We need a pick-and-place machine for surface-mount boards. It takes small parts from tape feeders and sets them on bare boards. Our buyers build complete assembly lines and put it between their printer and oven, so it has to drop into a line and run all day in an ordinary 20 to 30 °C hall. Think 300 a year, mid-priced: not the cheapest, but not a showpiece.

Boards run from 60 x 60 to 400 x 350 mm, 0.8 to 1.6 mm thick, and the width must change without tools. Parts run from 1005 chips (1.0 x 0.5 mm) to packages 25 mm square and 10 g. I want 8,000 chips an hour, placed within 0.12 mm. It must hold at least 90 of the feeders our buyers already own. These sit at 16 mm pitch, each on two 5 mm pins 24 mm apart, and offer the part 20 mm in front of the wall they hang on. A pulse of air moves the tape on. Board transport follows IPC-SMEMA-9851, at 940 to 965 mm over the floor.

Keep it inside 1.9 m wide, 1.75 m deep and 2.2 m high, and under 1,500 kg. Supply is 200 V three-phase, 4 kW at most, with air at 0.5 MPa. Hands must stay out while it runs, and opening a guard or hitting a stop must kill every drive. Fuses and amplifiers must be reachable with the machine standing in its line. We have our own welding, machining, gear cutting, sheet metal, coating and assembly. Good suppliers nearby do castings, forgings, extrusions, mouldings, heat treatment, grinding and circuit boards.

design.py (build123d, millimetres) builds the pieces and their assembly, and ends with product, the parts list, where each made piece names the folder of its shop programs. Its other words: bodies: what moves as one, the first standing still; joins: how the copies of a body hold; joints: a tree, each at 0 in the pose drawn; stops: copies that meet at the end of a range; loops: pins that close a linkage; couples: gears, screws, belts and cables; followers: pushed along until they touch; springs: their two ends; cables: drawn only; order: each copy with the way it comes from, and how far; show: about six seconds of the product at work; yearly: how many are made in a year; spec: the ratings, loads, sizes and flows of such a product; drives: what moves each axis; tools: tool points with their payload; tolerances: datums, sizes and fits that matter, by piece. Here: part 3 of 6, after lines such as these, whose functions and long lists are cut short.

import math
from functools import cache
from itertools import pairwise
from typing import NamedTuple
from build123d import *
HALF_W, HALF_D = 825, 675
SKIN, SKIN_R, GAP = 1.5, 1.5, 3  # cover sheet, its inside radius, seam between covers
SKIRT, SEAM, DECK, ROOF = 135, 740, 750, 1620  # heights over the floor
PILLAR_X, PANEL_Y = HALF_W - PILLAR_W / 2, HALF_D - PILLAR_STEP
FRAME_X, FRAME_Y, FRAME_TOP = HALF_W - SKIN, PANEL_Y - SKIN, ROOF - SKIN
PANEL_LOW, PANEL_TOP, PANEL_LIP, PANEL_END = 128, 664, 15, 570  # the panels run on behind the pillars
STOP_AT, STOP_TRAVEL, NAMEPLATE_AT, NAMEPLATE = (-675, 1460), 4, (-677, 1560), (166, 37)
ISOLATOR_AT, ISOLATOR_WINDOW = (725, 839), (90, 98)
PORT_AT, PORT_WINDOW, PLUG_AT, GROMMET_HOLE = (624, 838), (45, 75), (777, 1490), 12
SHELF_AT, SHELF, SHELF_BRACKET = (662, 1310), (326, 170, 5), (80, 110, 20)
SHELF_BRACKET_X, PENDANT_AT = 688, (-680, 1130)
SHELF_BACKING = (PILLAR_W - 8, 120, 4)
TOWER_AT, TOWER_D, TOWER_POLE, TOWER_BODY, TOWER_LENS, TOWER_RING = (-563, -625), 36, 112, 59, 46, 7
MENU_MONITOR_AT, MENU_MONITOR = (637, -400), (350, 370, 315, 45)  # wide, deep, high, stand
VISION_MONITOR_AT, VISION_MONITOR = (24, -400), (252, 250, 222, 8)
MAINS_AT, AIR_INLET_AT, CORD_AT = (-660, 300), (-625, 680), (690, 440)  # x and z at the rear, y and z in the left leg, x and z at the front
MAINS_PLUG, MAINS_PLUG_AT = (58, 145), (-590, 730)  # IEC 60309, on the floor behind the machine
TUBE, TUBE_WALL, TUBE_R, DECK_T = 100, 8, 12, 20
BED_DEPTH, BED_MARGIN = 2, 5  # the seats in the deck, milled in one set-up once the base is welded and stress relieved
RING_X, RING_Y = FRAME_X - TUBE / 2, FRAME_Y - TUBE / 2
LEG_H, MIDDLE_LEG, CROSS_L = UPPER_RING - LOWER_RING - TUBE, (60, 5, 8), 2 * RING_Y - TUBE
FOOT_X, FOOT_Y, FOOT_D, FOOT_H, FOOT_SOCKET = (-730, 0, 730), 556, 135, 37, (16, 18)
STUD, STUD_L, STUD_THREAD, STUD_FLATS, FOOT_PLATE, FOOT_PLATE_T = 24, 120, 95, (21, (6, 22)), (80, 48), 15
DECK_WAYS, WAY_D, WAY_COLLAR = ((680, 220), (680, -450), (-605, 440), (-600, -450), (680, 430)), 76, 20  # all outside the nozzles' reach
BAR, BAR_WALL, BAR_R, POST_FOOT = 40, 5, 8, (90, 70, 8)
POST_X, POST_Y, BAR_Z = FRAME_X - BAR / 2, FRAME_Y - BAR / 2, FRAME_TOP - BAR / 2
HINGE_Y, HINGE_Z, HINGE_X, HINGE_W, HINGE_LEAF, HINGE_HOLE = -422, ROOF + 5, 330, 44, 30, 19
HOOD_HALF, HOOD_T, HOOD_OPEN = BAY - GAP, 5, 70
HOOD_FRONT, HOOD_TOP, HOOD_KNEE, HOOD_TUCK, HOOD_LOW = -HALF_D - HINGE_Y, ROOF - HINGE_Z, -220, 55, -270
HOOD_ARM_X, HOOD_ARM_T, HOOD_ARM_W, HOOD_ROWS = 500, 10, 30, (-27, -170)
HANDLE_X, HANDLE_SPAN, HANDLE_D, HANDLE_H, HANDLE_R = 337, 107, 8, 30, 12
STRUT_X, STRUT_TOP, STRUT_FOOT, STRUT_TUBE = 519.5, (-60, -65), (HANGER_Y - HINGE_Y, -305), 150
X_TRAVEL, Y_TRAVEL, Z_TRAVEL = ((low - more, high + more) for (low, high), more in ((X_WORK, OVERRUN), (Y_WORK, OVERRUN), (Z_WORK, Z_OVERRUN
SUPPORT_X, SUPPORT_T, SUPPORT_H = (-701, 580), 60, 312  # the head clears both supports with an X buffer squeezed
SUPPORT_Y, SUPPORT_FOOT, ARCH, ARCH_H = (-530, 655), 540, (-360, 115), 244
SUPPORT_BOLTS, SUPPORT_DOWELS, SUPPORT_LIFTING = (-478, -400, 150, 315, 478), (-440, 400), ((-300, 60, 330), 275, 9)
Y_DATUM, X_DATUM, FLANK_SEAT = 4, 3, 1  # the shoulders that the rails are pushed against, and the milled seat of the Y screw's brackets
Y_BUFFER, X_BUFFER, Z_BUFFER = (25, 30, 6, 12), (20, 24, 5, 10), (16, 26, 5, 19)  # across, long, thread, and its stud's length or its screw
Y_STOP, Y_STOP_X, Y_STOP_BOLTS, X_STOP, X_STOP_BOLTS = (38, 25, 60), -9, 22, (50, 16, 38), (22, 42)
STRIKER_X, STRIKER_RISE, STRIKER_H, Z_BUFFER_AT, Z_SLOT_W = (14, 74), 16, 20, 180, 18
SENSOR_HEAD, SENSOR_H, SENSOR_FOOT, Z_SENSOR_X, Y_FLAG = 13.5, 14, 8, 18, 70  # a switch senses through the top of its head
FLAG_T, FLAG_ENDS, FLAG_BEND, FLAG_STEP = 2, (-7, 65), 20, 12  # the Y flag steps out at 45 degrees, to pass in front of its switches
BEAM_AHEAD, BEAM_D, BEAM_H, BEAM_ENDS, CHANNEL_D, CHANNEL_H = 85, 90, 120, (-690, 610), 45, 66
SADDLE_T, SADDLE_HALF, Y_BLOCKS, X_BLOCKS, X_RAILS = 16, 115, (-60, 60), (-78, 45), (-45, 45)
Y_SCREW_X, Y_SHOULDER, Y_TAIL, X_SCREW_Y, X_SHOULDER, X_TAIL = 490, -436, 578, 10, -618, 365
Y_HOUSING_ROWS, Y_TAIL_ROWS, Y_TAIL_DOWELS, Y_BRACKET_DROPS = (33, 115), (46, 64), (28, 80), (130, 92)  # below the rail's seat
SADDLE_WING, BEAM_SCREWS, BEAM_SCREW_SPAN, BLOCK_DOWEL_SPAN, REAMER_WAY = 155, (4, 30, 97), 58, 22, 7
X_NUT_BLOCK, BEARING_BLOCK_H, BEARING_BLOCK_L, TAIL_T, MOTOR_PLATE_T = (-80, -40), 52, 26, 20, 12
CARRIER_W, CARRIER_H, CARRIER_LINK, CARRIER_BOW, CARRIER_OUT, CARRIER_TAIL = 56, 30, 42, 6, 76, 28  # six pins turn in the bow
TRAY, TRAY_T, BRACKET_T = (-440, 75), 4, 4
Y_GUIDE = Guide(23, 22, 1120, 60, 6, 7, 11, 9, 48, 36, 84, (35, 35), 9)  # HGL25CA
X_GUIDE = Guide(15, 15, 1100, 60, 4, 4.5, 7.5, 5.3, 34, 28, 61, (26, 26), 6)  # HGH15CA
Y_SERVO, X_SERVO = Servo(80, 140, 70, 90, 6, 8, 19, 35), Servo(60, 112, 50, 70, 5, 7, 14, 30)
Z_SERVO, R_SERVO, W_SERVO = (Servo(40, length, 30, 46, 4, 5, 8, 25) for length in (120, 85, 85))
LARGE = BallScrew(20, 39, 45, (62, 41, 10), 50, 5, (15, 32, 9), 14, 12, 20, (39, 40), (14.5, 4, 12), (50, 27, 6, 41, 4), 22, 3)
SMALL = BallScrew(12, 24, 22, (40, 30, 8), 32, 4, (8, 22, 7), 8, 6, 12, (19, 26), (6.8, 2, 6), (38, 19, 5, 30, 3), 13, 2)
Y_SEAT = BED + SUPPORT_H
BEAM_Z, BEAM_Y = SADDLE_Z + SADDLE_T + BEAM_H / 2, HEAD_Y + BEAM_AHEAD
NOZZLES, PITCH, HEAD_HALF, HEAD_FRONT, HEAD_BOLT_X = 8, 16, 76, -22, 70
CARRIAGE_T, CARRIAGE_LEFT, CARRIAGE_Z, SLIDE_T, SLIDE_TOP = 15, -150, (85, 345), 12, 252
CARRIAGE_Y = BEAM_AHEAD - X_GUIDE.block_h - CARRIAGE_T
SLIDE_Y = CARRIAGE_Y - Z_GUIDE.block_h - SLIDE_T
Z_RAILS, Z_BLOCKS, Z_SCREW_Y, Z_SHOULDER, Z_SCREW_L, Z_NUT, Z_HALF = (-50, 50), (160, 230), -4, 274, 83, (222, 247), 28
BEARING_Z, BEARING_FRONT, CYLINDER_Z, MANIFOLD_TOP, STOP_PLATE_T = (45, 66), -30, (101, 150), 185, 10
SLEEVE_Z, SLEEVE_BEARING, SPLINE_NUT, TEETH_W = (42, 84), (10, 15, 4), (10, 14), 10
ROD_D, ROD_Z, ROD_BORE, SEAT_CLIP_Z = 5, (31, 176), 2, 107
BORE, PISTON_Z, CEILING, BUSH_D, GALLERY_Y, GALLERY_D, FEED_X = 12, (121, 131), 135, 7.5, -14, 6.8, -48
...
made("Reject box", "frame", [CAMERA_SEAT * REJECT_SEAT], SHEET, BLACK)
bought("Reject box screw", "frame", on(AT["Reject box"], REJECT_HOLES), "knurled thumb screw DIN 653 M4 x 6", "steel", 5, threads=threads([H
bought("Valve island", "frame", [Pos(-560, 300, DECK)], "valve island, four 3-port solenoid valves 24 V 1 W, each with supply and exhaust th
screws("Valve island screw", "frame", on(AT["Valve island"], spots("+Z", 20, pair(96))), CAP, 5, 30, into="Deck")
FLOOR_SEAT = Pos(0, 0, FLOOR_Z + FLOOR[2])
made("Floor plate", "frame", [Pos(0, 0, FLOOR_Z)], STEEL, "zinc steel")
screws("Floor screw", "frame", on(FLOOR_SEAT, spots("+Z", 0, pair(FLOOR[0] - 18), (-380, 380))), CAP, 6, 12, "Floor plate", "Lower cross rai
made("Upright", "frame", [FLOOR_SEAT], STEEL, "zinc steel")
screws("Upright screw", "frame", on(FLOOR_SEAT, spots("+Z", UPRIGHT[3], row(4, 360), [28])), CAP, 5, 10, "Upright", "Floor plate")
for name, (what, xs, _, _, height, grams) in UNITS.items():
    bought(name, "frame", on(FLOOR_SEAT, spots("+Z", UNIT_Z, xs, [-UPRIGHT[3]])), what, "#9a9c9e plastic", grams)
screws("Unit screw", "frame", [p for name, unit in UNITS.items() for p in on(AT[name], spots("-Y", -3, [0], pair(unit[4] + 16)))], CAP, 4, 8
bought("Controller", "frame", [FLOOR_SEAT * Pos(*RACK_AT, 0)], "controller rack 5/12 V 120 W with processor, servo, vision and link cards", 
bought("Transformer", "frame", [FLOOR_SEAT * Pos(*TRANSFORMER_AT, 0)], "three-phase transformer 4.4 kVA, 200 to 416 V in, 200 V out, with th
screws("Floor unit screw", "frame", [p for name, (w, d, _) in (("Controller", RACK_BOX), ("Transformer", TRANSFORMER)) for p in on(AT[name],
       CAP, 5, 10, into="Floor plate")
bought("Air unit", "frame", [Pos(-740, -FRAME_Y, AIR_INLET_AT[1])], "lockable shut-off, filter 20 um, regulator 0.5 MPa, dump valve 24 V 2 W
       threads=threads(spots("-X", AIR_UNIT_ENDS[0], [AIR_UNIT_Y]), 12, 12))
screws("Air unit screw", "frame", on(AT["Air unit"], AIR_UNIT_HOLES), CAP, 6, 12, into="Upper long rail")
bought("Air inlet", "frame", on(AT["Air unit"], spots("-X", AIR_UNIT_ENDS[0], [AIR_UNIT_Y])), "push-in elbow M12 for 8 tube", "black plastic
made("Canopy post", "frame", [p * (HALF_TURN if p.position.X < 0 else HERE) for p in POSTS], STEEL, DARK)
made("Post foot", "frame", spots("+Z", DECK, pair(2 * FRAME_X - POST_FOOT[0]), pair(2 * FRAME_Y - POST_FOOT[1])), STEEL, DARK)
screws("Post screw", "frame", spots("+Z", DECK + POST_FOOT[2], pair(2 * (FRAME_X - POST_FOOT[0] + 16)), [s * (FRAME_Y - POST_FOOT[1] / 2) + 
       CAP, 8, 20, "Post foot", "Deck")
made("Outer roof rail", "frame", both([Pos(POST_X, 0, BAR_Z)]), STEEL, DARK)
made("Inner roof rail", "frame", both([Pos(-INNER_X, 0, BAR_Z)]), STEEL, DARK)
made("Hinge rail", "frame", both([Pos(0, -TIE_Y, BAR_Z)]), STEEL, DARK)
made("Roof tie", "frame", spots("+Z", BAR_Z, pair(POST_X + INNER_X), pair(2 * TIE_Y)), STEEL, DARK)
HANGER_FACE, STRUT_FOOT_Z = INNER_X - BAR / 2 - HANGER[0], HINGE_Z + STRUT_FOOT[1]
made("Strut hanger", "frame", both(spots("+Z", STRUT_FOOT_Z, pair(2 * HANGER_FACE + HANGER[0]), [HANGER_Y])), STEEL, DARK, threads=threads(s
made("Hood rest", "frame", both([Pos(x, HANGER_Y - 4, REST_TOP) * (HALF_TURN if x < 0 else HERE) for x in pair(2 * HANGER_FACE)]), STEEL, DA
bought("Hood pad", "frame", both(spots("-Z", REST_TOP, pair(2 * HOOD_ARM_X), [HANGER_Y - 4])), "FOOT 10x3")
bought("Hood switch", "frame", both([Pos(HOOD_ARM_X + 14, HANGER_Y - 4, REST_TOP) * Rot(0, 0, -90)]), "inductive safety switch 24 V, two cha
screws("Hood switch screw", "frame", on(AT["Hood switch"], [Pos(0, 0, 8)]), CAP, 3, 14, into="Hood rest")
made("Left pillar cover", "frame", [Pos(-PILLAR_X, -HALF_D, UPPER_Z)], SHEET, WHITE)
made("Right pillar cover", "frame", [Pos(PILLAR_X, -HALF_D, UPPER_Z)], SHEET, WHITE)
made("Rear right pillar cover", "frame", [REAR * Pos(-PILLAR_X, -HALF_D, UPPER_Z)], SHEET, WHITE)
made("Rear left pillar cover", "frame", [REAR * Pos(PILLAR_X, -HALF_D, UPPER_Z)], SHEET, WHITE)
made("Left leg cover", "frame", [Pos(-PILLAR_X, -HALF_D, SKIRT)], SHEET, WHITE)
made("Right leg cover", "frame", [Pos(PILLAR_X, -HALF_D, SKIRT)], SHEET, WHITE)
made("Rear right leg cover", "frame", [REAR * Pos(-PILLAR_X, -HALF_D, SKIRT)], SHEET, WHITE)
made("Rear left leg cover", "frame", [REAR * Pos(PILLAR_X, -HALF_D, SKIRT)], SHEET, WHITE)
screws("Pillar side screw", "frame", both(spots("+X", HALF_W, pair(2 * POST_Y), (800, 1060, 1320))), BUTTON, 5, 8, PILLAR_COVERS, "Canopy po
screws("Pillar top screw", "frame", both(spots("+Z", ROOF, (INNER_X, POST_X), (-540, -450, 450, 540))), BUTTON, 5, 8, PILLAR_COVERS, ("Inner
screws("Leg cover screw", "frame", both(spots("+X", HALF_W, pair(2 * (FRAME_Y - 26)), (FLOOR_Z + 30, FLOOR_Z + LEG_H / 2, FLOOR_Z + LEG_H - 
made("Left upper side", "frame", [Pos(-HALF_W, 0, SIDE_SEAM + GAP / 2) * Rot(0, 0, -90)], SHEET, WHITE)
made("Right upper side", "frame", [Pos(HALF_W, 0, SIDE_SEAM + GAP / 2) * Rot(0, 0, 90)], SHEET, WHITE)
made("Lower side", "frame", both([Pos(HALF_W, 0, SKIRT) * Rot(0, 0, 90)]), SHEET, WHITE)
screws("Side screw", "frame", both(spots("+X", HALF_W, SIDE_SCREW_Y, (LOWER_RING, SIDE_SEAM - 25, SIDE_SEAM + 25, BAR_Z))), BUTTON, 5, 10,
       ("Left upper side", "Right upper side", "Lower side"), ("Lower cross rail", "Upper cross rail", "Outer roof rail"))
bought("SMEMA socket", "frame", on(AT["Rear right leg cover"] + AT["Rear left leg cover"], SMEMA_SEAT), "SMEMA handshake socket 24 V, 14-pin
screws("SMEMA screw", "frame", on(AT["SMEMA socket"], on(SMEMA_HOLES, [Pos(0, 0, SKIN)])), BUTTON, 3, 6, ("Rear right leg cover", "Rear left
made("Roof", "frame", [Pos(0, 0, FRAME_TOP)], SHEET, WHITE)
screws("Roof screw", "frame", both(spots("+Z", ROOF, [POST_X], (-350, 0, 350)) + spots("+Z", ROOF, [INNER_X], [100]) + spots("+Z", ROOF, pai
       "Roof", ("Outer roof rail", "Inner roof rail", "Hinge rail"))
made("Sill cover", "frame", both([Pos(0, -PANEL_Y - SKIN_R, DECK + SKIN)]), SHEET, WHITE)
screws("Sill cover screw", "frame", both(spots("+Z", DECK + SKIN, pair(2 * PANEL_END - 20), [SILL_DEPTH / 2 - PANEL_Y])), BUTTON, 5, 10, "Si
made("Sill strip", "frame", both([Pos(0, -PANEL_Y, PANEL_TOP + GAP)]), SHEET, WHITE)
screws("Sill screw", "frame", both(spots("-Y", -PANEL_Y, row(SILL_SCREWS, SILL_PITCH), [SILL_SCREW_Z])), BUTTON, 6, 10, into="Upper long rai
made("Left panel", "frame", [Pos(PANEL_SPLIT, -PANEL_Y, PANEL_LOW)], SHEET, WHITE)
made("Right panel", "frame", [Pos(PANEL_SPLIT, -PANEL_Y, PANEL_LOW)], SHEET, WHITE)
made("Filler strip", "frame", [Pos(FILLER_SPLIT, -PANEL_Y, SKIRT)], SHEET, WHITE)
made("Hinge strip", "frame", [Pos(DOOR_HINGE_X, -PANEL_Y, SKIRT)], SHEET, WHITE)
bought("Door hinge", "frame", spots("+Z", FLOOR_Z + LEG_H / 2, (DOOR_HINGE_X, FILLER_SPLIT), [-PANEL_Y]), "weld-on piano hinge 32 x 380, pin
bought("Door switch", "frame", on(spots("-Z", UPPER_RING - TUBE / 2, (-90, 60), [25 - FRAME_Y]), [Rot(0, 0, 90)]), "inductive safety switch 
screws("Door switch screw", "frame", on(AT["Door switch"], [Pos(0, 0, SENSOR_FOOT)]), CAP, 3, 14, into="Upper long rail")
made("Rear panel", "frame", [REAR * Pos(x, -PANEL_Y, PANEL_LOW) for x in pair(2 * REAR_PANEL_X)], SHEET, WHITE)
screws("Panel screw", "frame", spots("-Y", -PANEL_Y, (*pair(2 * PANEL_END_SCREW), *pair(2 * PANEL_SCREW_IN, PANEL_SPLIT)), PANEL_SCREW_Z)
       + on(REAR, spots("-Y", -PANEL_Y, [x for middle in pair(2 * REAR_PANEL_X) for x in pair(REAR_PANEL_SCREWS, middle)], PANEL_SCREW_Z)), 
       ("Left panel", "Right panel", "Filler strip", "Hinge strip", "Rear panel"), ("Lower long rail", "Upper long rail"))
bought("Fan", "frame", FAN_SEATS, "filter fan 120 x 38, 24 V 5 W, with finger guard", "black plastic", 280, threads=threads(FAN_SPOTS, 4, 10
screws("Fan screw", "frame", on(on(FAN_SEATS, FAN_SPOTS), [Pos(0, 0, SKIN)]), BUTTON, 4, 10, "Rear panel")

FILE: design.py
# ---- hoods: a smoked pane on a frame; its weight keeps it shut, and two gas struts hold it open. In use the feeders close the bay under it.
HOODS, HOOD_BODIES = both([Pos(0, HINGE_Y, HINGE_Z)]), ["front hood", "rear hood"]
HOOD_INSIDE, HOOD_UNDER, HOOD_BAR_L = HOOD_FRONT + HOOD_T, HOOD_TOP - HOOD_T, 2 * HOOD_ARM_X - HOOD_ARM_T
made("Hood pane", HOOD_BODIES, HOODS, "acrylic", "#1d1a2a plastic")
made("Hood arm", HOOD_BODIES, on(HOODS, spots("+Z", 0, pair(2 * HOOD_ARM_X))), ALLOY, BLACK, threads=threads(spots("+X", HOOD_ARM_T / 2, [STRUT_TOP[0]], [STRUT_TOP[1]]), 6, HOOD_ARM_T))
made("Handle bar", HOOD_BODIES, on(HOODS, [Pos(0, HOOD_INSIDE + 7.5, HOOD_ROWS[1])]), ALLOY, BLACK)
made("Hinge bar", HOOD_BODIES, on(HOODS, [Pos(0, -HINGE_HOLE, HOOD_UNDER - 7.5)]), ALLOY, BLACK)
screws("Hood frame screw", HOOD_BODIES, on(HOODS, [p for face, x in zip(("-X", "+X"), pair(2 * HOOD_ARM_X + HOOD_ARM_T))
                                                   for p in spots(face, x, [HOOD_INSIDE + 7.5], pair(16, HOOD_ROWS[1])) + spots(face, x, pair(16, -HINGE_HOLE), [HOOD_UNDER - 7.5])]),
       CAP, 4, 20, "Hood arm", ("Handle bar", "Hinge bar"))
screws("Pane screw", HOOD_BODIES, on(HOODS, spots("-Y", HOOD_FRONT, pair(2 * HOOD_ARM_X), HOOD_ROWS) + spots("-Y", HOOD_FRONT, [0], HOOD_ROWS[1:])), BUTTON, 5, 12, "Hood pane", ("Hood arm", "Handle bar"))
made("Handle", HOOD_BODIES, on(HOODS, spots("-Y", HOOD_FRONT, pair(2 * HANDLE_X), HOOD_ROWS[1:])), "brass C260", "brass")
screws("Handle screw", HOOD_BODIES, on(AT["Handle"], spots("-Z", -HOOD_T - 15, pair(HANDLE_SPAN))), CAP, 4, 30, ("Handle bar", "Hood pane"), "Handle")
HINGES = on(HOODS, spots("+Z", 0, pair(2 * HINGE_X)))
bought("Hinge leaf", "frame", HINGES, "butt hinge 44 x 60", "black paint", 35)
bought("Hinge flap", HOOD_BODIES, HINGES, "butt hinge 44 x 60", "black paint", 30)
screws("Hinge leaf screw", "frame", on(HINGES, spots("+Z", HOOD_TOP + 3, pair(26), [HINGE_HOLE])), BUTTON, 5, 10, "Roof", "Hinge rail")
screws("Hinge flap screw", HOOD_BODIES, on(HINGES, spots("+Z", HOOD_TOP + 3, pair(26), [-HINGE_HOLE])), BUTTON, 5, 16, "Hood pane", "Hinge bar")
STRUT_SHUT, STRUT_LEAN = math.dist(STRUT_TOP, STRUT_FOOT), math.degrees(math.atan2(STRUT_TOP[0] - STRUT_FOOT[0], STRUT_TOP[1] - STRUT_FOOT[1]))
STRUT_STROKE = ((Rot(-HOOD_OPEN, 0, 0) * Pos(0, *STRUT_TOP)).position - Vector(0, *STRUT_FOOT)).length - STRUT_SHUT
STRUTS = on(HOODS, [Pos(x, *STRUT_FOOT) * Rot(-STRUT_LEAN, 0, 0) * (HALF_TURN if x < 0 else HERE) for x in pair(2 * STRUT_X)])
STRUT_TUBES, STRUT_RODS = ([f"strut {part} {k}" for k in (1, 2, 3, 4)] for part in ("tube", "rod"))
STRUT_EYE = HANGER_FACE - STRUT_X
bought("Strut tube", STRUT_TUBES, STRUTS, "gas strut 100 N, stroke 90", "black paint", 85)
bought("Strut rod", STRUT_RODS, STRUTS, "gas strut 100 N, stroke 90", "steel", 50)
bought("Strut foot pin", "frame", on(STRUTS, spots("-X", STRUT_EYE)), "shoulder screw 8 x 20, M6", "blackened steel", 15, threads=threads([HERE], 6, 9, True))
bought("Strut top pin", HOOD_BODIES, on(STRUTS, spots("+X", -STRUT_EYE, [0], [STRUT_SHUT])), "shoulder screw 8 x 20, M6", "blackened steel", 15, threads=threads([HERE], 6, 9, True))

# ---- controls, tower and monitors
STOP_SEATS, STOP_UNIT = both(spots("-Y", -HALF_D, [STOP_AT[0]], [STOP_AT[1]])), "latching emergency stop button 22, two opening contacts 24 V"
bought("Stop legend", "frame", STOP_SEATS, "yellow legend disc 70 for a 22 button", "#e8dc18 plastic", 4)
bought("Stop switch", "frame", on(STOP_SEATS, [Pos(0, 0, 1)]), STOP_UNIT, "black plastic", 45, threads=threads([HERE], 22, 14, True, 1))
bought("Stop mushroom", ["front stop", "rear stop"], on(AT["Stop switch"], [Pos(0, 0, 12)]), STOP_UNIT, "#d8452c plastic", 12)
bought("Stop nut", "frame", on(STOP_SEATS, [Pos(0, 0, -SKIN) * FACING["-Z"]]), "ring nut M22 x 1", "black plastic", 3, threads=threads(spots("-Z", 0), 22, 5, pitch=1))
made("Nameplate", "frame", spots("-Y", -HALF_D, [NAMEPLATE_AT[0]], [NAMEPLATE_AT[1]]), "aluminium 5052-H32", "#2e2c48 paint")
made("Switch plate", "frame", spots("-Y", 2 * SKIN - HALF_D, [ISOLATOR_AT[0]], [ISOLATOR_AT[1]]), SHEET, WHITE)
ISOLATOR_HOLES, ISOLATOR_KNOB = spots("+Z", 0, pair(48), pair(48)), "isolator front 72 with lockable handle"
bought("Isolator", "frame", AT["Switch plate"], "rotary isolator 3-pole 32 A 415 V", "#4a4a4e plastic", 180, threads=threads(ISOLATOR_HOLES, 4, 10))
bought("Isolator front", "frame", on(AT["Switch plate"], [Pos(0, 0, SKIN)]), ISOLATOR_KNOB, "black plastic", 40)
bought("Isolator handle", "isolator handle", AT["Isolator front"], ISOLATOR_KNOB, "#2a2a2c plastic", 20)
screws("Isolator screw", "frame", on(AT["Isolator front"], on(ISOLATOR_HOLES, [Pos(0, 0, 4)])), BUTTON, 4, 12, "Switch plate")
EARTH_STUD = Pos(-58, 40, 0) * FACING["-Z"] * Rot(0, 0, 90)
EARTH_POINTS = [FLOOR_SEAT * Pos(-590, -110, 0), Pos(-640, -380, DECK), *spots("+X", BAR / 2 - POST_X, [POST_Y], [DECK + 120]), AT["Switch plate"][0] * EARTH_STUD]
BONDED_COVERS = ("Left panel-1", "Right panel-1", "Rear panel-1", "Rear panel-2", "Rear left leg cover-1", "Roof-1")
COVER_STUDS = [*on(spots("+Y", -FRAME_Y, (-480, 395), [520]) + on(AT["Rear panel"], spots("+Y", SKIN, [200], [520 - PANEL_LOW])) + on(AT["Rear left leg cover"], spots("+Y", SKIN, [0], [520 - SKIRT])), [Rot(0, 0, -90)]),
               Pos(-PILLAR_X, 300, FRAME_TOP) * FACING["-Z"]]
EARTH_POINTS += on(COVER_STUDS, [Pos(0, 0, WELD_STUD[3])])
bought("Cover stud", "frame", COVER_STUDS, "weld stud ISO 13918 M5 x 10", "steel", 1.6, material=STEEL, threads=threads(spots("+Z", WELD_STUD[1]), WELD_STUD[0], WELD_STUD[1] - WELD_STUD[3], True))
bought("Earth lug", "frame", EARTH_POINTS, "toothed ring terminal M5 for 4 mm2", "steel", 2)  # on bare metal: floor plate, base, canopy, the isolator's pillar, and six covers with mains wiring behind them; the right leg cover and both rear right covers still need theirs
screws("Earth screw", "frame", on(EARTH_POINTS[:3], [Pos(0, 0, 1)]), CAP, 5, 6, into=("Floor plate", "Deck", "Canopy post"))
bought("Earth stud", "frame", [EARTH_POINTS[3] * Pos(0, 0, -SKIN)], "STUD M5x10")
bought("Earth nut", "frame", on(EARTH_POINTS[3:], [Pos(0, 0, 1)]), "ISO4032 M5")
ROOF_WAYS = ((MENU_MONITOR_AT[0], 20), (VISION_MONITOR_AT[0], -100))
bought("Grommet", "frame", [*spots("-Y", -HALF_D, [PLUG_AT[0]], [PLUG_AT[1]]), *spots("-Y", SKIN - HALF_D, [PORT_AT[0]], [PORT_AT[1] - 10]), *spots("-Y", -HALF_D, [CORD_AT[0]], [CORD_AT[1]]),
                            *spots("-Y", -HALF_D, [PENDANT_AT[0]], [PENDANT_AT[1] - 60])], "rubber grommet for a 12 hole", "black rubber", 1, material="rubber")
bought("Roof grommet", "frame", [Pos(x, y, ROOF) for x, y in ROOF_WAYS], "rubber grommet for a 30 hole", "black rubber", 5, material="rubber")
bought("Tower bush", "frame", [Pos(*TOWER_AT, FRAME_TOP - BAR)], "lead-through bush 11 x 8 x 40", "black rubber", 3, material="rubber")
bought("Mains plug", "frame", spots("+X", MAINS_PLUG_AT[0], [MAINS_PLUG_AT[1]], [MAINS_PLUG[0] / 2]), "mains plug IEC 60309, 3P + E, 32 A, 200 V", "#2850a0 plastic", 230)
bought("Mains gland", "frame", spots("+Y", HALF_D, [MAINS_AT[0]], [MAINS_AT[1]]), "cable gland M20 x 1.5", "black plastic", 12, threads=threads([HERE], 20, 10, True, 1.5))
bought("Gland nut", "frame", spots("-Y", HALF_D - SKIN, [MAINS_AT[0]], [MAINS_AT[1]]), "lock nut M20 x 1.5", "black plastic", 3, threads=threads(spots("-Z", 0), 20, 5, pitch=1.5))
made("Shelf bracket", "frame", [Pos(SHELF_BRACKET_X, -HALF_D, SHELF_AT[1])], ALLOY, BLACK)
made("Shelf", "frame", [Pos(SHELF_AT[0], -HALF_D - 5, SHELF_AT[1])], STEEL, "#3a3c3a paint")
made("Shelf backing", "frame", spots("+Y", SKIN - HALF_D, [PILLAR_X], [SHELF_AT[1] - SHELF_BRACKET[2] / 2]), STEEL, WHITE)
screws("Shelf bracket screw", "frame", on(AT["Shelf bracket"], spots("+Y", SKIN + SHELF_BACKING[2], pair(56), [-SHELF_BRACKET[2] / 2])), CAP, 6, 16,
       ("Shelf backing", "Right pillar cover"), "Shelf bracket")
screws("Shelf screw", "frame", on(AT["Shelf bracket"], spots("-Z", -SHELF_BRACKET[2], pair(56), (-45, -95))), CAP, 4, 16, "Shelf bracket", "Shelf", 8)
bought("Keyboard", "frame", [AT["Shelf"][0] * Pos(0, -SHELF[1] / 2, SHELF[2])], "compact keyboard 5 V", "#e2e2d6 plastic", 550)
PENDANT_HOLES, PENDANT_STOP, PENDANT_UNIT = spots("-X", 0, [-40], (40, 220)), spots("+X", 25, [0], [210]), "teach pendant 24 V with latching emergency stop"
bought("Pendant", "frame", [Pos(PENDANT_AT[0], -HALF_D, PENDANT_AT[1]) * Rot(0, 0, -90)], PENDANT_UNIT, "#ddd8b8 plastic", 650, threads=threads(PENDANT_HOLES, 4, 8))
bought("Pendant button", "pendant stop", on(AT["Pendant"], PENDANT_STOP), PENDANT_UNIT, "#d8452c plastic", 12)
screws("Pendant screw", "frame", on(AT["Pendant"], on(PENDANT_HOLES, [Pos(0, 0, SKIN)])), CAP, 4, 8, "Left pillar cover")
TOWER_SEAT, TOWER_UNIT = Pos(*TOWER_AT, ROOF), "signal tower 24 V 6 W, red, amber and green, on a pole"
LENS_ZS = [TOWER_POLE + TOWER_BODY + k * (TOWER_LENS + TOWER_RING) for k in range(4)]
bought("Tower pole", "frame", [TOWER_SEAT], TOWER_UNIT, "aluminium", 60)
bought("Tower body", "frame", [TOWER_SEAT * Pos(0, 0, TOWER_POLE)], TOWER_UNIT, "#d8d2b0 plastic", 70)
for colour, finish, z in zip(("Green", "Amber", "Red"), ("#10a078", "#d8a010", "#d81838"), LENS_ZS):
    bought(f"{colour} lens", "frame", [TOWER_SEAT * Pos(0, 0, z)], TOWER_UNIT, f"{finish} plastic", 30)
bought("Tower ring", "frame", [TOWER_SEAT * Pos(0, 0, z - TOWER_RING) for z in LENS_ZS[1:]], TOWER_UNIT, "#e4e4e0 plastic", 5)
screws("Tower screw", "frame", on(TOWER_SEAT, spots("+Z", 3, [0], pair(34))), BUTTON, 4, 10, "Left pillar cover", "Inner roof rail")
for name, place, what, grams in (("Menu", MENU_MONITOR_AT, "CRT colour monitor 14 inch, 200 V 70 W", (10400, 600)), ("Vision", VISION_MONITOR_AT, "CRT video monitor 10 inch, 200 V 25 W", (5700, 300))):
    bought(f"{name} monitor", "frame", [Pos(*place, ROOF)], what, BEIGE, grams[0])
    bought(f"{name} screen", "frame", AT[f"{name} monitor"], what, "#4c5a60 plastic", grams[1])


# ================================================================ made pieces: base
def ring_rail(name, axis, length):
    with BuildPart() as p:
        box_tube(TUBE, TUBE_WALL, TUBE_R, axis, pair(length))
        if name == "Lower long rail":  # the studs of the feet rise into it
            bores(spots("-Z", -TUBE / 2, FOOT_X, [RING_Y - FOOT_Y]), STUD + 1, TUBE_WALL + 2)
        screw_holes(p, name)
    return p.part


def make_lower_long_rail():
    return ring_rail("Lower long rail", "X", 2 * FRAME_X)


def make_upper_long_rail():
    return ring_rail("Upper long rail", "X", 2 * FRAME_X)


def make_lower_cross_rail():
    return ring_rail("Lower cross rail", "Y", CROSS_L)


def make_upper_cross_rail():
    return ring_rail("Upper cross rail", "Y", CROSS_L)


def make_corner_leg():
    with BuildPart() as p:
        box_tube(TUBE, TUBE_WALL, TUBE_R, "Z", (0, LEG_H))
        screw_holes(p, "Corner leg")
    return p.part


def make_middle_leg():
    with BuildPart() as p:
        box_tube(*MIDDLE_LEG, "Z", (0, LEG_H))
        bores(spots("+X", MIDDLE_LEG[0] / 2, [0], [LEG_H / 2]), 7, 6)
    return p.part


def bed_seats():
    """The seats of all that must share one plane: Y supports, conveyor stands, feeder plates and push-up."""
    feet = [*[(place, pair(SUPPORT_T), ys) for place in SUPPORTS for ys in ((SUPPORT_Y[0], ARCH[0]), (ARCH[1], SUPPORT_FOOT))],
            *[(place, pair(STAND_FOOT), (-STAND_T, 0)) for place in STANDS + AT["Width motor stand"]],
            *[(place, pair(FEEDER_CHEEK[0]), (-FEEDER_BASE[0], PIN_WALL[0])) for place in AT["Feeder cheek"]],
            *[(place, pair(TABLE_BUSH_D), pair(TABLE_BUSH_D)) for place in POST_SEATS + [LIFTER_SEAT]]]
    corners = [[(place * Pos(x, y, 0)).position for x, y in zip(xs, ys)] for place, xs, ys in feet]
    return [[(min(ends) - BED_MARGIN, max(ends) + BED_MARGIN) for ends in ((a.X, b.X), (a.Y, b.Y))] for a, b in corners]


def make_deck():
    with BuildPart() as p:
        block(pair(2 * FRAME_X), pair(2 * FRAME_Y), (-DECK_T, 0))
        for xs, ys in bed_seats():
            prism(rounded(xs, ys, BED_MARGIN + 1), "Z", (-BED_DEPTH, 0), CUT)
        bores([Pos(x, y, 0) for x, y in DECK_WAYS], WAY_D, DECK_T)
        bores(on(Pos(0, 0, -DECK), POST_SEATS), TABLE_POST[0] + 2, DECK_T)
        pin_holes(p, "Deck", "Support dowel", True, DECK_T)
        screw_holes(p, "Deck")
    return p.part


def make_foot_plate():
    with BuildPart() as p:
        prism(rounded(pair(FOOT_PLATE[0]), pair(FOOT_PLATE[1]), 8), "Z", (0, FOOT_PLATE_T))
        rod(STUD, (0, FOOT_PLATE_T), CUT)
    return p.part


def make_foot():
    with BuildPart() as p:
        turned((0, 0), (FOOT_D - 2, 0), (FOOT_D, 1), (FOOT_D - 1, 12, 4), (38, 20, 8), (36, FOOT_H, 3), (0, FOOT_H))
        seats(spots("+Z", FOOT_H), FOOT_SOCKET[0], FOOT_SOCKET[1] + 2)
    return p.part


def make_foot_stud():
    spigot, deep = FOOT_SOCKET[0] + 0.03, FOOT_SOCKET[1]
    with BuildPart() as p:
        turned((0, -deep), (spigot - 2, -deep), (spigot, 1 - deep), (spigot, 0), (STUD, 0), (STUD, STUD_L - 2), (STUD - 4, STUD_L), (0, STUD_L))
        for side in (-1, 1):
            block((side * STUD_FLATS[0] / 2, side * STUD), pair(STUD), STUD_FLATS[1], CUT)
    return p.part


# ================================================================ made pieces: Y axis
def flank_seats():
    zs = (SUPPORT_H - Y_BRACKET_DROPS[0] - 6, SUPPORT_H + 10)
    return ((SUPPORT_Y[0] - 10, Y_SHOULDER + 6), zs), ((Y_TAIL - 11, SUPPORT_Y[1] + 10), zs)


def make_y_support():
    (front, rear), (near, far), half = SUPPORT_Y, ARCH, SUPPORT_T / 2
    with BuildPart() as p:
        prism(outline((front, 0), (near, 0), (near, ARCH_H, 15), (far, ARCH_H, 15), (far, 0), (SUPPORT_FOOT, 0), (SUPPORT_FOOT, 190, 30),
                      (rear, 260, 20), (rear, SUPPORT_H + Y_DATUM), (front, SUPPORT_H + Y_DATUM)), "X", pair(SUPPORT_T))
        prism(rounded((far + 70, SUPPORT_FOOT - 75), (60, 225), 40), "X", pair(SUPPORT_T), CUT)
        block((-half, Y_GUIDE.rail_w / 2), SUPPORT_Y, (SUPPORT_H, SUPPORT_H + Y_DATUM), CUT)  # the rail's seat, beside its datum shoulder
        for ys, zs in flank_seats():
            prism(rounded(ys, zs, 6), "X", (-half, FLANK_SEAT - half), CUT)
        bores(spots("+X", half, SUPPORT_LIFTING[0], [SUPPORT_LIFTING[1]]), SUPPORT_LIFTING[2], SUPPORT_T)  # to lift it, and to hold it on the mill
        pin_holes(p, "Y support", "Support dowel", False)
        pin_holes(p, "Y support", "Flank dowel", True)
        screw_holes(p, "Y support")
    return p.part


def make_y_stop_block():
    with BuildPart() as p:
        block(pair(Y_STOP[0]), (-Y_STOP[1], 0), (0, Y_STOP[2]))
        bores(Y_BUFFER_SEAT, Y_BUFFER[2], Y_BUFFER[3] + 2)
        screw_holes(p, "Y stop block")
    return p.part


def make_saddle():
    half = SADDLE_HALF
    with BuildPart() as p:
        prism(outline((-34, -half, 6), (28, -half, 6), (28, -BEAM_D / 2, 11), (SADDLE_WING, -BEAM_D / 2, 6), (SADDLE_WING, BEAM_D / 2, 6), (28, BEAM_D / 2, 11), (28, half, 6), (-34, half, 6)), "Z", (0, SADDLE_T))
        pin_holes(p, "Saddle", "Beam dowel", True, SADDLE_T)
        pin_holes(p, "Saddle", "Saddle pin", True)
        screw_holes(p, "Saddle")
    return p.part


def y_bracket(drop):
    """The outline that hangs the Y screw on the right support's inner face."""
    half, flank, low = Y_SERVO.flange / 2, SUPPORT_X[1] - SUPPORT_T / 2 + FLANK_SEAT - Y_SCREW_X, Y_SEAT - drop - BEAM_Z
    return outline((-half, half, 4), (half, half, 4), (flank, -30, 30), (flank, low), (20, low, 6), (0, -60, 20), (-half, -half, 4))


def make_y_housing():
    length, (_, outside, width) = motor_face(LARGE, Y_SERVO), LARGE.bearing
    with BuildPart() as p:
        prism(y_bracket(Y_BRACKET_DROPS[0]), "Y", (-length, 0))
        seats(spots("+Y", 0), outside, 2 * width)
        bores(spots("+Y", 0), outside - 4, length)
        bores(spots("-Y", -length), LARGE.coupling[0] + 5, length - 2 * width - LARGE.shoulder)  # takes the coupling, and a socket on the lock nut
        seats(spots("-Y", -length), Y_SERVO.pilot, 4)
        bores(spots("+Z", Y_SERVO.flange / 2, [LARGE.clamp[0]], [y - screw_end(LARGE) - 1 for y in hubs(LARGE)]), 9, 32)  # to the coupling's clamp screws
        pin_holes(p, "Y housing", "Flank dowel", True, beyond=SUPPORT_T - FLANK_SEAT)
        screw_holes(p, "Y housing")
    return p.part


def make_y_tail_plate():
    with BuildPart() as p:
        prism(y_bracket(Y_BRACKET_DROPS[1]), "Y", (0, TAIL_T))
        seats(spots("-Y", 0), LARGE.bearing[1], TAIL_T)
        pin_holes(p, "Y tail plate", "Flank dowel", True, beyond=SUPPORT_T - FLANK_SEAT)
        screw_holes(p, "Y tail plate")
    return p.part


def retainer(screw, name):
    """Only its land touches, so that the screws clamp the bearings' outer rings."""
    (outside, bore, thick, _, _), land = screw.retainer, screw.bearing[1] - 0.4
    with BuildPart() as p:
        turned((bore, 0), (land, 0), (land, 0.2), (outside, 0.2), (outside, thick - LEAD_IN), (outside - 2 * LEAD_IN, thick), (bore, thick))
        screw_holes(p, name)
    return p.part


def make_retainer():
    return retainer(LARGE, "Retainer")


def make_z_retainer():
    return retainer(SMALL, "Z retainer")

# ================================================================ made pieces: beam
def make_beam():
    top, lip, web, datum = BEAM_H / 2, CHANNEL_H / 2, CHANNEL_D + 8, X_RAILS[1] + X_GUIDE.rail_w / 2
    with BuildPart() as p:
        prism(outline((-X_DATUM, -top), (BEAM_D, -top, 2), (BEAM_D, top, 2), (-X_DATUM, top), (-X_DATUM, datum), (0, datum), (0, lip), (CHANNEL_D, lip, 2), (CHANNEL_D, -lip, 2), (0, -lip),
                      (0, -datum), (-X_DATUM, -datum)), "X", BEAM_ENDS)
        prism(rounded((web, BEAM_D - 10), pair(48), 2), "X", BEAM_ENDS, CUT)
        for side in (-1, 1):  # cells between the ribs
            prism(outline(*[(y, side * z, 2) for y, z in ((26, lip + 7), (web, lip + 7), (web, 31), (66, 31), (66, top - 7), (26, top - 7))]), "X", BEAM_ENDS, CUT)
        seats(spots("+Y", BEAM_D, [Y_SCREW_X]), LARGE.nut_d, BEAM_D - CHANNEL_D + 1)
        pin_holes(p, "Beam", "Beam dowel", False)
        pin_holes(p, "Beam", "X block dowel", True, web - CHANNEL_D)
        bores(spots("+Y", BEAM_D, *BLOCK_DOWELS), REAMER_WAY, BEAM_D - web - 1)  # the reamer's way to the aligned blocks
        screw_holes(p, "Beam")
    return p.part


def channel_block():
    return outline((-BEARING_BLOCK_H / 2, -BEARING_BLOCK_H / 2), (CHANNEL_D - X_SCREW_Y, -BEARING_BLOCK_H / 2), (CHANNEL_D - X_SCREW_Y, BEARING_BLOCK_H / 2), (-BEARING_BLOCK_H / 2, BEARING_BLOCK_H / 2))


def make_x_bearing_block():
    _, outside, width = LARGE.bearing
    with BuildPart() as p:
        prism(channel_block(), "X", (-BEARING_BLOCK_L, 0))
        seats(spots("+X", 0), outside, 2 * width)
        bores(spots("+X", 0), outside - 4, BEARING_BLOCK_L)
        bores(spots("-X", -BEARING_BLOCK_L), outside + 2, BEARING_BLOCK_L - 2 * width - LARGE.shoulder)  # for a socket on the lock nut
        pin_holes(p, "X bearing block", "X block dowel", False)
        screw_holes(p, "X bearing block")
    return p.part


def make_x_tail_block():
    with BuildPart() as p:
        prism(channel_block(), "X", (0, TAIL_T))
        seats(spots("-X", 0), LARGE.bearing[1], TAIL_T)
        pin_holes(p, "X tail block", "X block dowel", False)
        screw_holes(p, "X tail block")
    return p.part


def make_x_stop_block():
    with BuildPart() as p:
        block((0, X_STOP[0]), pair(X_STOP[1]), (0, X_STOP[2]))
        bores(X_BUFFER_SEAT, X_BUFFER[2], X_BUFFER[3] + 1)
        screw_holes(p, "X stop block")
    return p.part


def make_x_striker():
    with BuildPart() as p:
        block(pair(STRIKER_X[1] - STRIKER_X[0]), (0, STRIKER_D), pair(STRIKER_H))
        screw_holes(p, "X striker")
    return p.part


def make_x_motor_plate():
    with BuildPart() as p:
        prism(rounded((-X_SERVO.flange / 2 - 3, BEAM_D - X_SCREW_Y), pair(BEAM_H), 4), "X", (-MOTOR_PLATE_T, 0))
        seats(spots("-X", -MOTOR_PLATE_T), X_SERVO.pilot, MOTOR_PLATE_T)
        screw_holes(p, "X motor plate")
    return p.part


def make_x_nut_block():
    length = X_NUT_BLOCK[1] - X_NUT_BLOCK[0]
    with BuildPart() as p:
        block((-length, 0), (-X_GUIDE.block_h - X_SCREW_Y, 30), pair(BEARING_BLOCK_H))
        seats(spots("+X", 0), LARGE.nut_d, length)
        screw_holes(p, "X nut block")
    return p.part


# ================================================================ made pieces: head
def make_carriage():
    (low, high), shoulder = (z - X_LINE for z in CARRIAGE_Z), Z_SHOULDER - X_LINE
    with BuildPart() as p:
        prism(outline((CARRIAGE_LEFT, low, 4), (HEAD_HALF, low, 4), (HEAD_HALF, shoulder, 10), (Z_HALF + 4, high, 10), (CARRIAGE_LEFT, high, 4)), "Y", (0, CARRIAGE_T))
        prism(rounded((-138, -72), (76, 106), 12), "Y", (0, CARRIAGE_T), CUT)  # way for the leads
        prism(rounded(pair(48), (-50, 0), 14), "Y", (0, CARRIAGE_T), CUT)  # lightening
        screw_holes(p, "Carriage")
    return p.part


def make_z_slide():
    top, ledge, left = SLIDE_TOP - BEARING_Z[0], R_BRACKET_Z[0] - BEARING_Z[0], R_MOTOR_X - 21
    with BuildPart() as p:
        prism(outline((-HEAD_HALF, 0, 3), (HEAD_HALF, 0, 3), (HEAD_HALF, top, 6), (-HEAD_HALF, top, 6), (-HEAD_HALF, ledge - 8, 5.5), (-HEAD_HALF - 13, ledge - 8, 5.5),
                      (-HEAD_HALF - 13, ledge), (left, ledge), (left, ledge - 22, 4), (-HEAD_HALF, ledge - 30, 8)), "Y", (0, SLIDE_T))
        with BuildSketch(Plane.XZ):  # the ends of this slot meet the buffer
            with Locations((0, Z_BUFFER_AT - sum(Z_TRAVEL) / 2 - BEARING_Z[0])):
                SlotOverall(Z_TRAVEL[1] - Z_TRAVEL[0] + Z_BUFFER[0], Z_SLOT_W, rotation=90)
        extrude(amount=-SLIDE_T, mode=CUT)
        seats(on(Pos(0, -SLIDE_Y, -BEARING_Z[0]), on(DOWELS, [FACING["-Z"]])), DOWEL[0], SLIDE_T, 0.3)
        screw_holes(p, "Z slide")
    return p.part


def make_z_housing():
    length, (_, outside, width) = motor_face(SMALL, Z_SERVO), SMALL.bearing
    with BuildPart() as p:
        prism(outline((-Z_HALF, -22, 5), (Z_HALF, -22, 5), (Z_HALF, CARRIAGE_Y - Z_SCREW_Y), (-Z_HALF, CARRIAGE_Y - Z_SCREW_Y)), "Z", (0, length))
        seats(spots("-Z", 0), outside, 2 * width)
        bores(spots("-Z", 0), outside - 3, length)
        bores(spots("+Z", length), SMALL.coupling[0] + 6, length - 2 * width - SMALL.shoulder)  # takes the coupling, and a socket on the lock nut
        seats(spots("+Z", length), Z_SERVO.pilot, 4)
        bores(spots("-Y", -22, [-SMALL.clamp[0]], [z + screw_end(SMALL) + 1 for z in hubs(SMALL)]), 5.5, 16)  # to the coupling's clamp screws
        screw_holes(p, "Z housing")
    return p.part


def make_z_nut_block():
    with BuildPart() as p:
        block(pair(2 * Z_HALF), (HEAD_FRONT - Z_SCREW_Y, SLIDE_Y - Z_SCREW_Y), (Z_NUT[0] - Z_NUT[1], 0))
        seats(spots("+Z", 0), SMALL.nut_d, Z_NUT[1] - Z_NUT[0])
        screw_holes(p, "Z nut block")
    return p.part


def dowel_holes(level):
    seats([Pos(0, 0, -level) * d for d in DOWELS if 0 < d.position.Z - level < 30], DOWEL[0], 6, 0.3)


def make_bearing_block():
    height, (_, outside, width) = BEARING_Z[1] - BEARING_Z[0], SLEEVE_BEARING
    (left, right), seat = pair(HOME_BOSS_W, R_HOME[0]), BEARING_FRONT - HOME_BOSS_H
    with BuildPart() as p:
        prism(outline((-HEAD_HALF, BEARING_FRONT), (left - HOME_BOSS_H, BEARING_FRONT, HOME_BOSS_R), (left, seat), (right, seat), (right + HOME_BOSS_H, BEARING_FRONT, HOME_BOSS_R),
                      (HEAD_HALF, BEARING_FRONT), (HEAD_HALF, SLIDE_Y), (-HEAD_HALF, SLIDE_Y)), "Z", (0, height))
        bores(spots("+Z", height, NOZZLE_X), outside - 1.5, height)
        seats(spots("+Z", height, NOZZLE_X) + spots("-Z", 0, NOZZLE_X), outside + BOND, width, 0.3)
        pin_holes(p, "Bearing block", "Rack stop", True)
        dowel_holes(BEARING_Z[0])
        screw_holes(p, "Bearing block")
    return p.part


def air_ways(level, ports):
    """A gallery along the block, with a supply port and an outlet for each of the eight stations."""
    supply, outlet = (z - level for z in ports)
    bores(spots("+X", HEAD_HALF, [GALLERY_Y], [supply]), GALLERY_D, 2 * HEAD_HALF)
    bores(spots("-Y", HEAD_FRONT, NOZZLE_X, [supply]), 2, GALLERY_Y - HEAD_FRONT)
    bores(spots("-Y", HEAD_FRONT, NOZZLE_X, [outlet]), 2, -HEAD_FRONT - 1)


def make_cylinder_block():
    height = CYLINDER_Z[1] - CYLINDER_Z[0]
    with BuildPart() as p:
        block(pair(2 * HEAD_HALF), (HEAD_FRONT, SLIDE_Y), (0, height))
        seats(spots("-Z", 0, NOZZLE_X), BORE, CEILING - CYLINDER_Z[0])
        seats(spots("+Z", height, NOZZLE_X), BUSH_D, height, 0.3)
        block(pair(2 * HEAD_HALF), pair(VENT[0]), (height - VENT[1], height), CUT)  # lets out what leaks past the guides, short of the vacuum
        air_ways(CYLINDER_Z[0], VALVE_PORTS)
        bores(spots("+Z", height, [FEED_X], [GALLERY_Y]), 4.5, CYLINDER_Z[1] - VALVE_PORTS[0])
        dowel_holes(CYLINDER_Z[0])
        screw_holes(p, "Cylinder block")
    return p.part


def make_manifold():
    height = MANIFOLD_TOP - CYLINDER_Z[1]
    with BuildPart() as p:
        block(pair(2 * HEAD_HALF), (HEAD_FRONT, SLIDE_Y), (0, height))
        bores(spots("-Z", 0, NOZZLE_X), ROD_D + 0.5, ROD_Z[1] + 5 - CYLINDER_Z[1])  # vacuum chambers
        seats(spots("-Z", 0, NOZZLE_X), *VACUUM_SEAL, 0.3)
        air_ways(CYLINDER_Z[1], EJECTOR_PORTS)
        bores(spots("+Z", height, [FEED_X], [GALLERY_Y]), 5, height)
        bores(spots("+Z", height, [FEED_X], [GALLERY_Y]), 6, 8)
        bores(spots("-Z", 0, [FEED_X], [GALLERY_Y]), 7.5, 0.8)
        screw_holes(p, "Manifold")
    return p.part


def make_stop_plate():
    with BuildPart() as p:
        prism(rounded(pair(2 * HEAD_HALF - 8), (HEAD_FRONT, SLIDE_Y), 2), "Z", (0, STOP_PLATE_T))
        bores(spots("+Z", STOP_PLATE_T, NOZZLE_X), LOWER_BUMPER[0], STOP_PLATE_T)
        bores(spots("+Z", STOP_PLATE_T, NOZZLE_X), *LOWER_BUMPER[1:])
        screw_holes(p, "Stop plate")
    return p.part


def make_sleeve():
    length, journal = SLEEVE_Z[1] - SLEEVE_Z[0], SLEEVE_BEARING[0] + JOURNAL_NIP
    ring, shoulder = (z - SLEEVE_Z[0] for z in BEARING_Z)
    with BuildPart() as p:
        turned((0, 0), (journal - 0.6, 0), (journal, 0.3), (journal, ring - 1.1), (9.6, ring - 1.1), (9.6, ring), (journal, ring), (journal, shoulder),
               (11.5, shoulder), (11.5, shoulder + 1), (12.6, shoulder + 1), (12.6, length), (0, length))
        prism(involute_wheel(SLEEVE_TEETH), "Z", (length - TEETH_W, length))
        rod(ROD_D + 0.5, (0, length), CUT)
        bores(spots("+Z", length), SPLINE_NUT[0] + PLAY, SPLINE_NUT[1])  # the nut is bonded in with retaining compound
    return p.part


def make_piston():
    length, skirt, (root, (low, high)) = PISTON_Z[1] - PISTON_Z[0], BORE - 0.1, PISTON_GROOVE
    with BuildPart() as p:
        turned((ROD_D, 0), (skirt, 0), (skirt, low), (root, low), (root, high), (skirt, high), (skirt, length - 0.3), (skirt - 0.6, length), (ROD_D, length))
    return p.part


def make_rod_guide():
    length, skirt, seat = CYLINDER_Z[1] - 2 - GUIDE_Z, CEILING - GUIDE_Z, BUSH_D - 2 * GUIDE_FLOAT
    with BuildPart() as p:
        turned((ROD_D, 0), (10, 0), (10, skirt), (seat, skirt), (seat, length - 0.3), (seat - 0.6, length), (ROD_D, length))
        bores(spots("-Z", 0), UPPER_BUMPER[0], 2)
    return p.part


def make_nozzle_holder():
    length, spigot, deep = HOLDER_TOP - NOZZLE_L, SPIGOT[0] - 0.04, SPIGOT[1] - 0.5
    with BuildPart() as p:
        turned((ROD_BORE, -deep), (spigot - 0.6, -deep), (spigot, 0.3 - deep), (spigot, 0), (HOLDER_D, 0), (HOLDER_D, length - 0.3), (HOLDER_D - 0.6, length), (ROD_BORE, length))
        bores(spots("+Z", length), 4, 10)
    return p.part


def nozzle(mouth, mouth_l, *tip):
    with BuildPart() as p:
        turned((0, 0), *tip, (tip[-1][0], 10, COLLAR_ROOT), (13, 10), (13, 11.5), (HOLDER_D, 11.5, COLLAR_ROOT), (HOLDER_D, NOZZLE_L - 1), (HOLDER_D - 2, NOZZLE_L), (0, NOZZLE_L))
        for side in (-1, 1):
            root = HOLDER_D / 2 - NOTCH_DEPTH
            prism(outline((side * root, NOTCH_Z), (side * (root + 2), NOTCH_Z - 2), (side * (root + 2), NOTCH_Z + 2)), "X", pair(HOLDER_D), CUT)
        bores(spots("+Z", NOZZLE_L), *SPIGOT)
        bores(spots("+Z", NOZZLE_L), ROD_BORE, NOZZLE_L - mouth_l)
        bores(spots("-Z", 0), mouth, mouth_l)
    return p.part


def make_fine_nozzle():
    return nozzle(0.4, 2.4, (1.1, 0), (1.1, 0.8), (4, 2.5))


def make_nozzle():
    return nozzle(0.8, 5, (1.6, 0), (1.6, 2), (4, 6))


def make_wide_nozzle():
    return nozzle(7, 2, (8.5, 0))


def coil(spring, length):
    with BuildPart() as p:
        rod(spring[0], (0, length))
        rod(spring[0] - 2 * spring[1], (0, length), CUT)
    return p.part


def make_lift_spring():
    return coil(LIFT_SPRING, PISTON_Z[0] - LIFT_SEAT_Z)


def make_tip_spring():
    return coil(TIP_SPRING, PISTON_Z[0] - SEAT_CLIP_Z)


def rack_gaps():
    pitch = math.pi * MODULE
    return [k * pitch for k in range(math.ceil(RACK_ENDS[0] / pitch + 1), math.floor(RACK_ENDS[1] / pitch))]


def make_rack_spring():
    return coil(RACK_SPRING, SPRING_POCKET[0])


def rack_section(pad):
    slope, half, back = math.tan(math.radians(20)), math.pi * MODULE / 4 + BACKLASH / 2, RACK_PAD[1]
    flank = [(side * (half + y * slope), y) for side, y in ((-1, MODULE), (-1, -1.25 * MODULE), (1, -1.25 * MODULE), (1, MODULE))]
    return outline((RACK_ENDS[0], MODULE), *[(x + dx, y) for x in rack_gaps() for dx, y in flank], (RACK_ENDS[1], MODULE), (RACK_ENDS[1], RACK_BACK), (pad, RACK_BACK, 6),
                   (pad, back, 2), (-pad, back, 2), (-pad, RACK_BACK, 6), (RACK_ENDS[0], RACK_BACK))


def spring_pocket(take_up):
    """Each half of the rack takes one end of the spring, and clears the other."""
    low, high = pair(SPRING_POCKET[0], -2 * BACKLASH * take_up)
    return (low - 1, high) if take_up else (low, high + 1), pair(SPRING_POCKET[1], RACK_SPRING_Y), 1.6


def make_rack():
    with BuildPart() as p:
        prism(rack_section(RACK_PAD[0]), "Z", (0, RACK_T))
        prism(rounded(*spring_pocket(False)), "Z", (RACK_T - SPRING_POCKET[2], RACK_T), CUT)
        bores(TAKE_UP_HOLES, 2, RACK_T)
        screw_holes(p, "Rack")
    return p.part


def make_take_up_rack():
    with BuildPart() as p:
        prism(rack_section(TAKE_UP_PAD), "Z", (0, TAKE_UP_T))
        prism(rounded(*spring_pocket(True)), "Z", (0, SPRING_POCKET[2]), CUT)
        with BuildSketch():
            with Locations(*[(x, TAKE_UP_SCREWS[1]) for x in TAKE_UP_SCREWS[0]]):
                SlotOverall(*TAKE_UP_SLOT)
        extrude(amount=TAKE_UP_T, mode=CUT)
    return p.part


def make_r_pinion():
    with BuildPart() as p:
        turned((0, 0), (8, 0), (8, 20), (16, 20), (16, 34.5), (15, 35), (0, 35))
        prism(involute_wheel(PINION_TEETH), "Z", (0, PINION_W))
        bores(spots("+Z", 35), R_SERVO.shaft, 13)
        bores(spots("+X", 8, [0], [29]), 3, 6)
    return p.part


def make_r_bracket():
    thick = R_BRACKET_Z[1] - R_BRACKET_Z[0]
    with BuildPart() as p:
        prism(rounded(pair(42), (-22, SLIDE_Y + SLIDE_T - R_MOTOR_Y), 2), "Z", (0, thick))
        seats(spots("+Z", thick), R_SERVO.pilot, thick)
        screw_holes(p, "R bracket")
    return p.part


def make_io_board():
    with BuildPart() as p:
        prism(rounded(pair(IO_BOARD[0]), pair(IO_BOARD[1]), IO_CORNER), "Z", (0, IO_T))
        bores(spots("+Z", IO_T, pair(IO_HOLES[0]), pair(IO_HOLES[1])), 3.2, IO_T)
    return p.part


def make_sensor_flag():
    (top, tip), knee, back = FLAG_ENDS, FLAG_BEND + FLAG_STEP, FLAG_T * math.tan(math.radians(45 / 2))
    with BuildPart() as p:
        prism(outline((top, 0), (FLAG_BEND, 0, 2 * FLAG_T), (knee, FLAG_STEP, FLAG_T), (tip, FLAG_STEP),
                      (tip, FLAG_STEP + FLAG_T), (knee - back, FLAG_STEP + FLAG_T, 2 * FLAG_T), (FLAG_BEND - back, FLAG_T, FLAG_T), (top, FLAG_T)), "Y", pair(Y_FLAG))
        fillet(p.edges().filter_by(Axis.Z), 2)
        screw_holes(p, "Sensor flag")
    return p.part


def make_carrier_tray():
    with BuildPart() as p:
        prism(folded([(0, -36), (0, 0), (CARRIER_OUT + CARRIER_W / 2 + 6, 0)], TRAY_T, TRAY_T), "Y", TRAY)
        screw_holes(p, "Carrier tray")
    return p.part


def make_carrier_bracket():
    with BuildPart() as p:
        prism(folded([(0, -54), (0, 0), (CARRIER_OUT + CARRIER_W / 2, 0)], BRACKET_T, BRACKET_T), "X", pair(24))
        screw_holes(p, "Carrier bracket")
    return p.part


# ================================================================ made pieces: conveyor and push-up
def make_conveyor_rail():
    with BuildPart() as p:
        block(pair(2 * RAIL_HALF), (-RAIL_T, 0), RAIL_Z)
        block(pair(2 * (PULLEY_X - PULLEY_R - 3)), (0, LEDGE), (-BELT_T - 5, -BELT_T))  # carries the belt's upper run
        for side in (-1, 1):  # leads a board in
            prism(outline((side * (RAIL_HALF - FLARE[0]), 0), (side * RAIL_HALF, 0), (side * RAIL_HALF, -FLARE[1])), "Z", (-BELT_T, RAIL_Z[1]), CUT)
        bores(spots("+Y", 0, [PULLEY_X], [AXLE_Z]), BELT_MOTOR[2], RAIL_T)
        screw_holes(p, "Conveyor rail")
    return p.part


def make_clamp_lip():
    with BuildPart() as p:
        prism(outline((-LIP[0] / 2, 0), (LIP[0] / 2, 0), (LIP[0] / 2, RAIL_T), (LIP[0] / 2 - 15, LIP[1]), (15 - LIP[0] / 2, LIP[1]), (-LIP[0] / 2, RAIL_T)), "Z", (0, LIP[2]))
        screw_holes(p, "Clamp lip")
    return p.part


def make_clamp_blade():
    """As high as the backup pins; it hangs in two slots, just inside the belt."""
    top, foot, slot = BLADE_TOP / 2, BLADE_FOOT / 2, BLADE_BUSH[1] + 0.4
    half = [(foot, -PIN_H, 2), (foot, -BLADE_ARM, 5), (top, -BLADE_ARM, 2), (top, 0, 2)]
    hung = RAIL_BOLT_Z + BELT_T + BLADE_BUSH[1] / 2
    with BuildPart() as p:
        prism(outline(*half, *[(-x, z, r) for x, z, r in reversed(half)]), "Y", (0, BLADE_T))
        with BuildSketch(Plane.XZ):
            with Locations(*[(x, hung - (slot + BLADE_LIFT + 1) / 2) for x in pair(BLADE_SPAN)]):
                SlotOverall(slot + BLADE_LIFT + 1, slot, rotation=90)
        extrude(amount=-BLADE_T, mode=CUT)
    return p.part


def make_blade_bush():
    (outside, neck), bore = BLADE_BUSH, CLEARANCE[4]
    with BuildPart() as p:
        turned((bore, 0), (outside, 0), (outside, LEDGE), (neck, LEDGE), (neck, BLADE_BUSH_L), (bore, BLADE_BUSH_L))
    return p.part


def pulley_rim(bore):
    return (bore, 0.2), (2 * PULLEY_R, 0.2), (2 * PULLEY_R, LEDGE), (2 * PULLEY_R + 1.6, LEDGE), (2 * PULLEY_R + 1.6, LEDGE + 1)


def make_drive_pulley():
    with BuildPart() as p:
        turned(*pulley_rim(BELT_SHAFT), (14, LEDGE + 1), (14, 13.5), (13, 14), (BELT_SHAFT, 14))
        bores(spots("+Y", 7, [0], [10]), 3, 6)
    return p.part


def make_idler_pulley():
    with BuildPart() as p:
        turned(*pulley_rim(11), (IDLER_HUB[0], LEDGE + 1), IDLER_HUB, (11, IDLER_HUB[1]))
        seats(spots("+Z", IDLER_HUB[1]), IDLER_BEARING[1] - SMALL_NIP, IDLER_BEARING[2] + 0.5, 0.3)
    return p.part


def stand_outline():
    side, ear = STAND_W / 2, STAND_FOOT / 2
    return outline((-ear, 0), (ear, 0), (ear, STAND_EAR), (side, STAND_EAR, 6.5), (side, STAND_H, 5), (-side, STAND_H, 5), (-side, STAND_EAR, 6.5), (-ear, STAND_EAR))
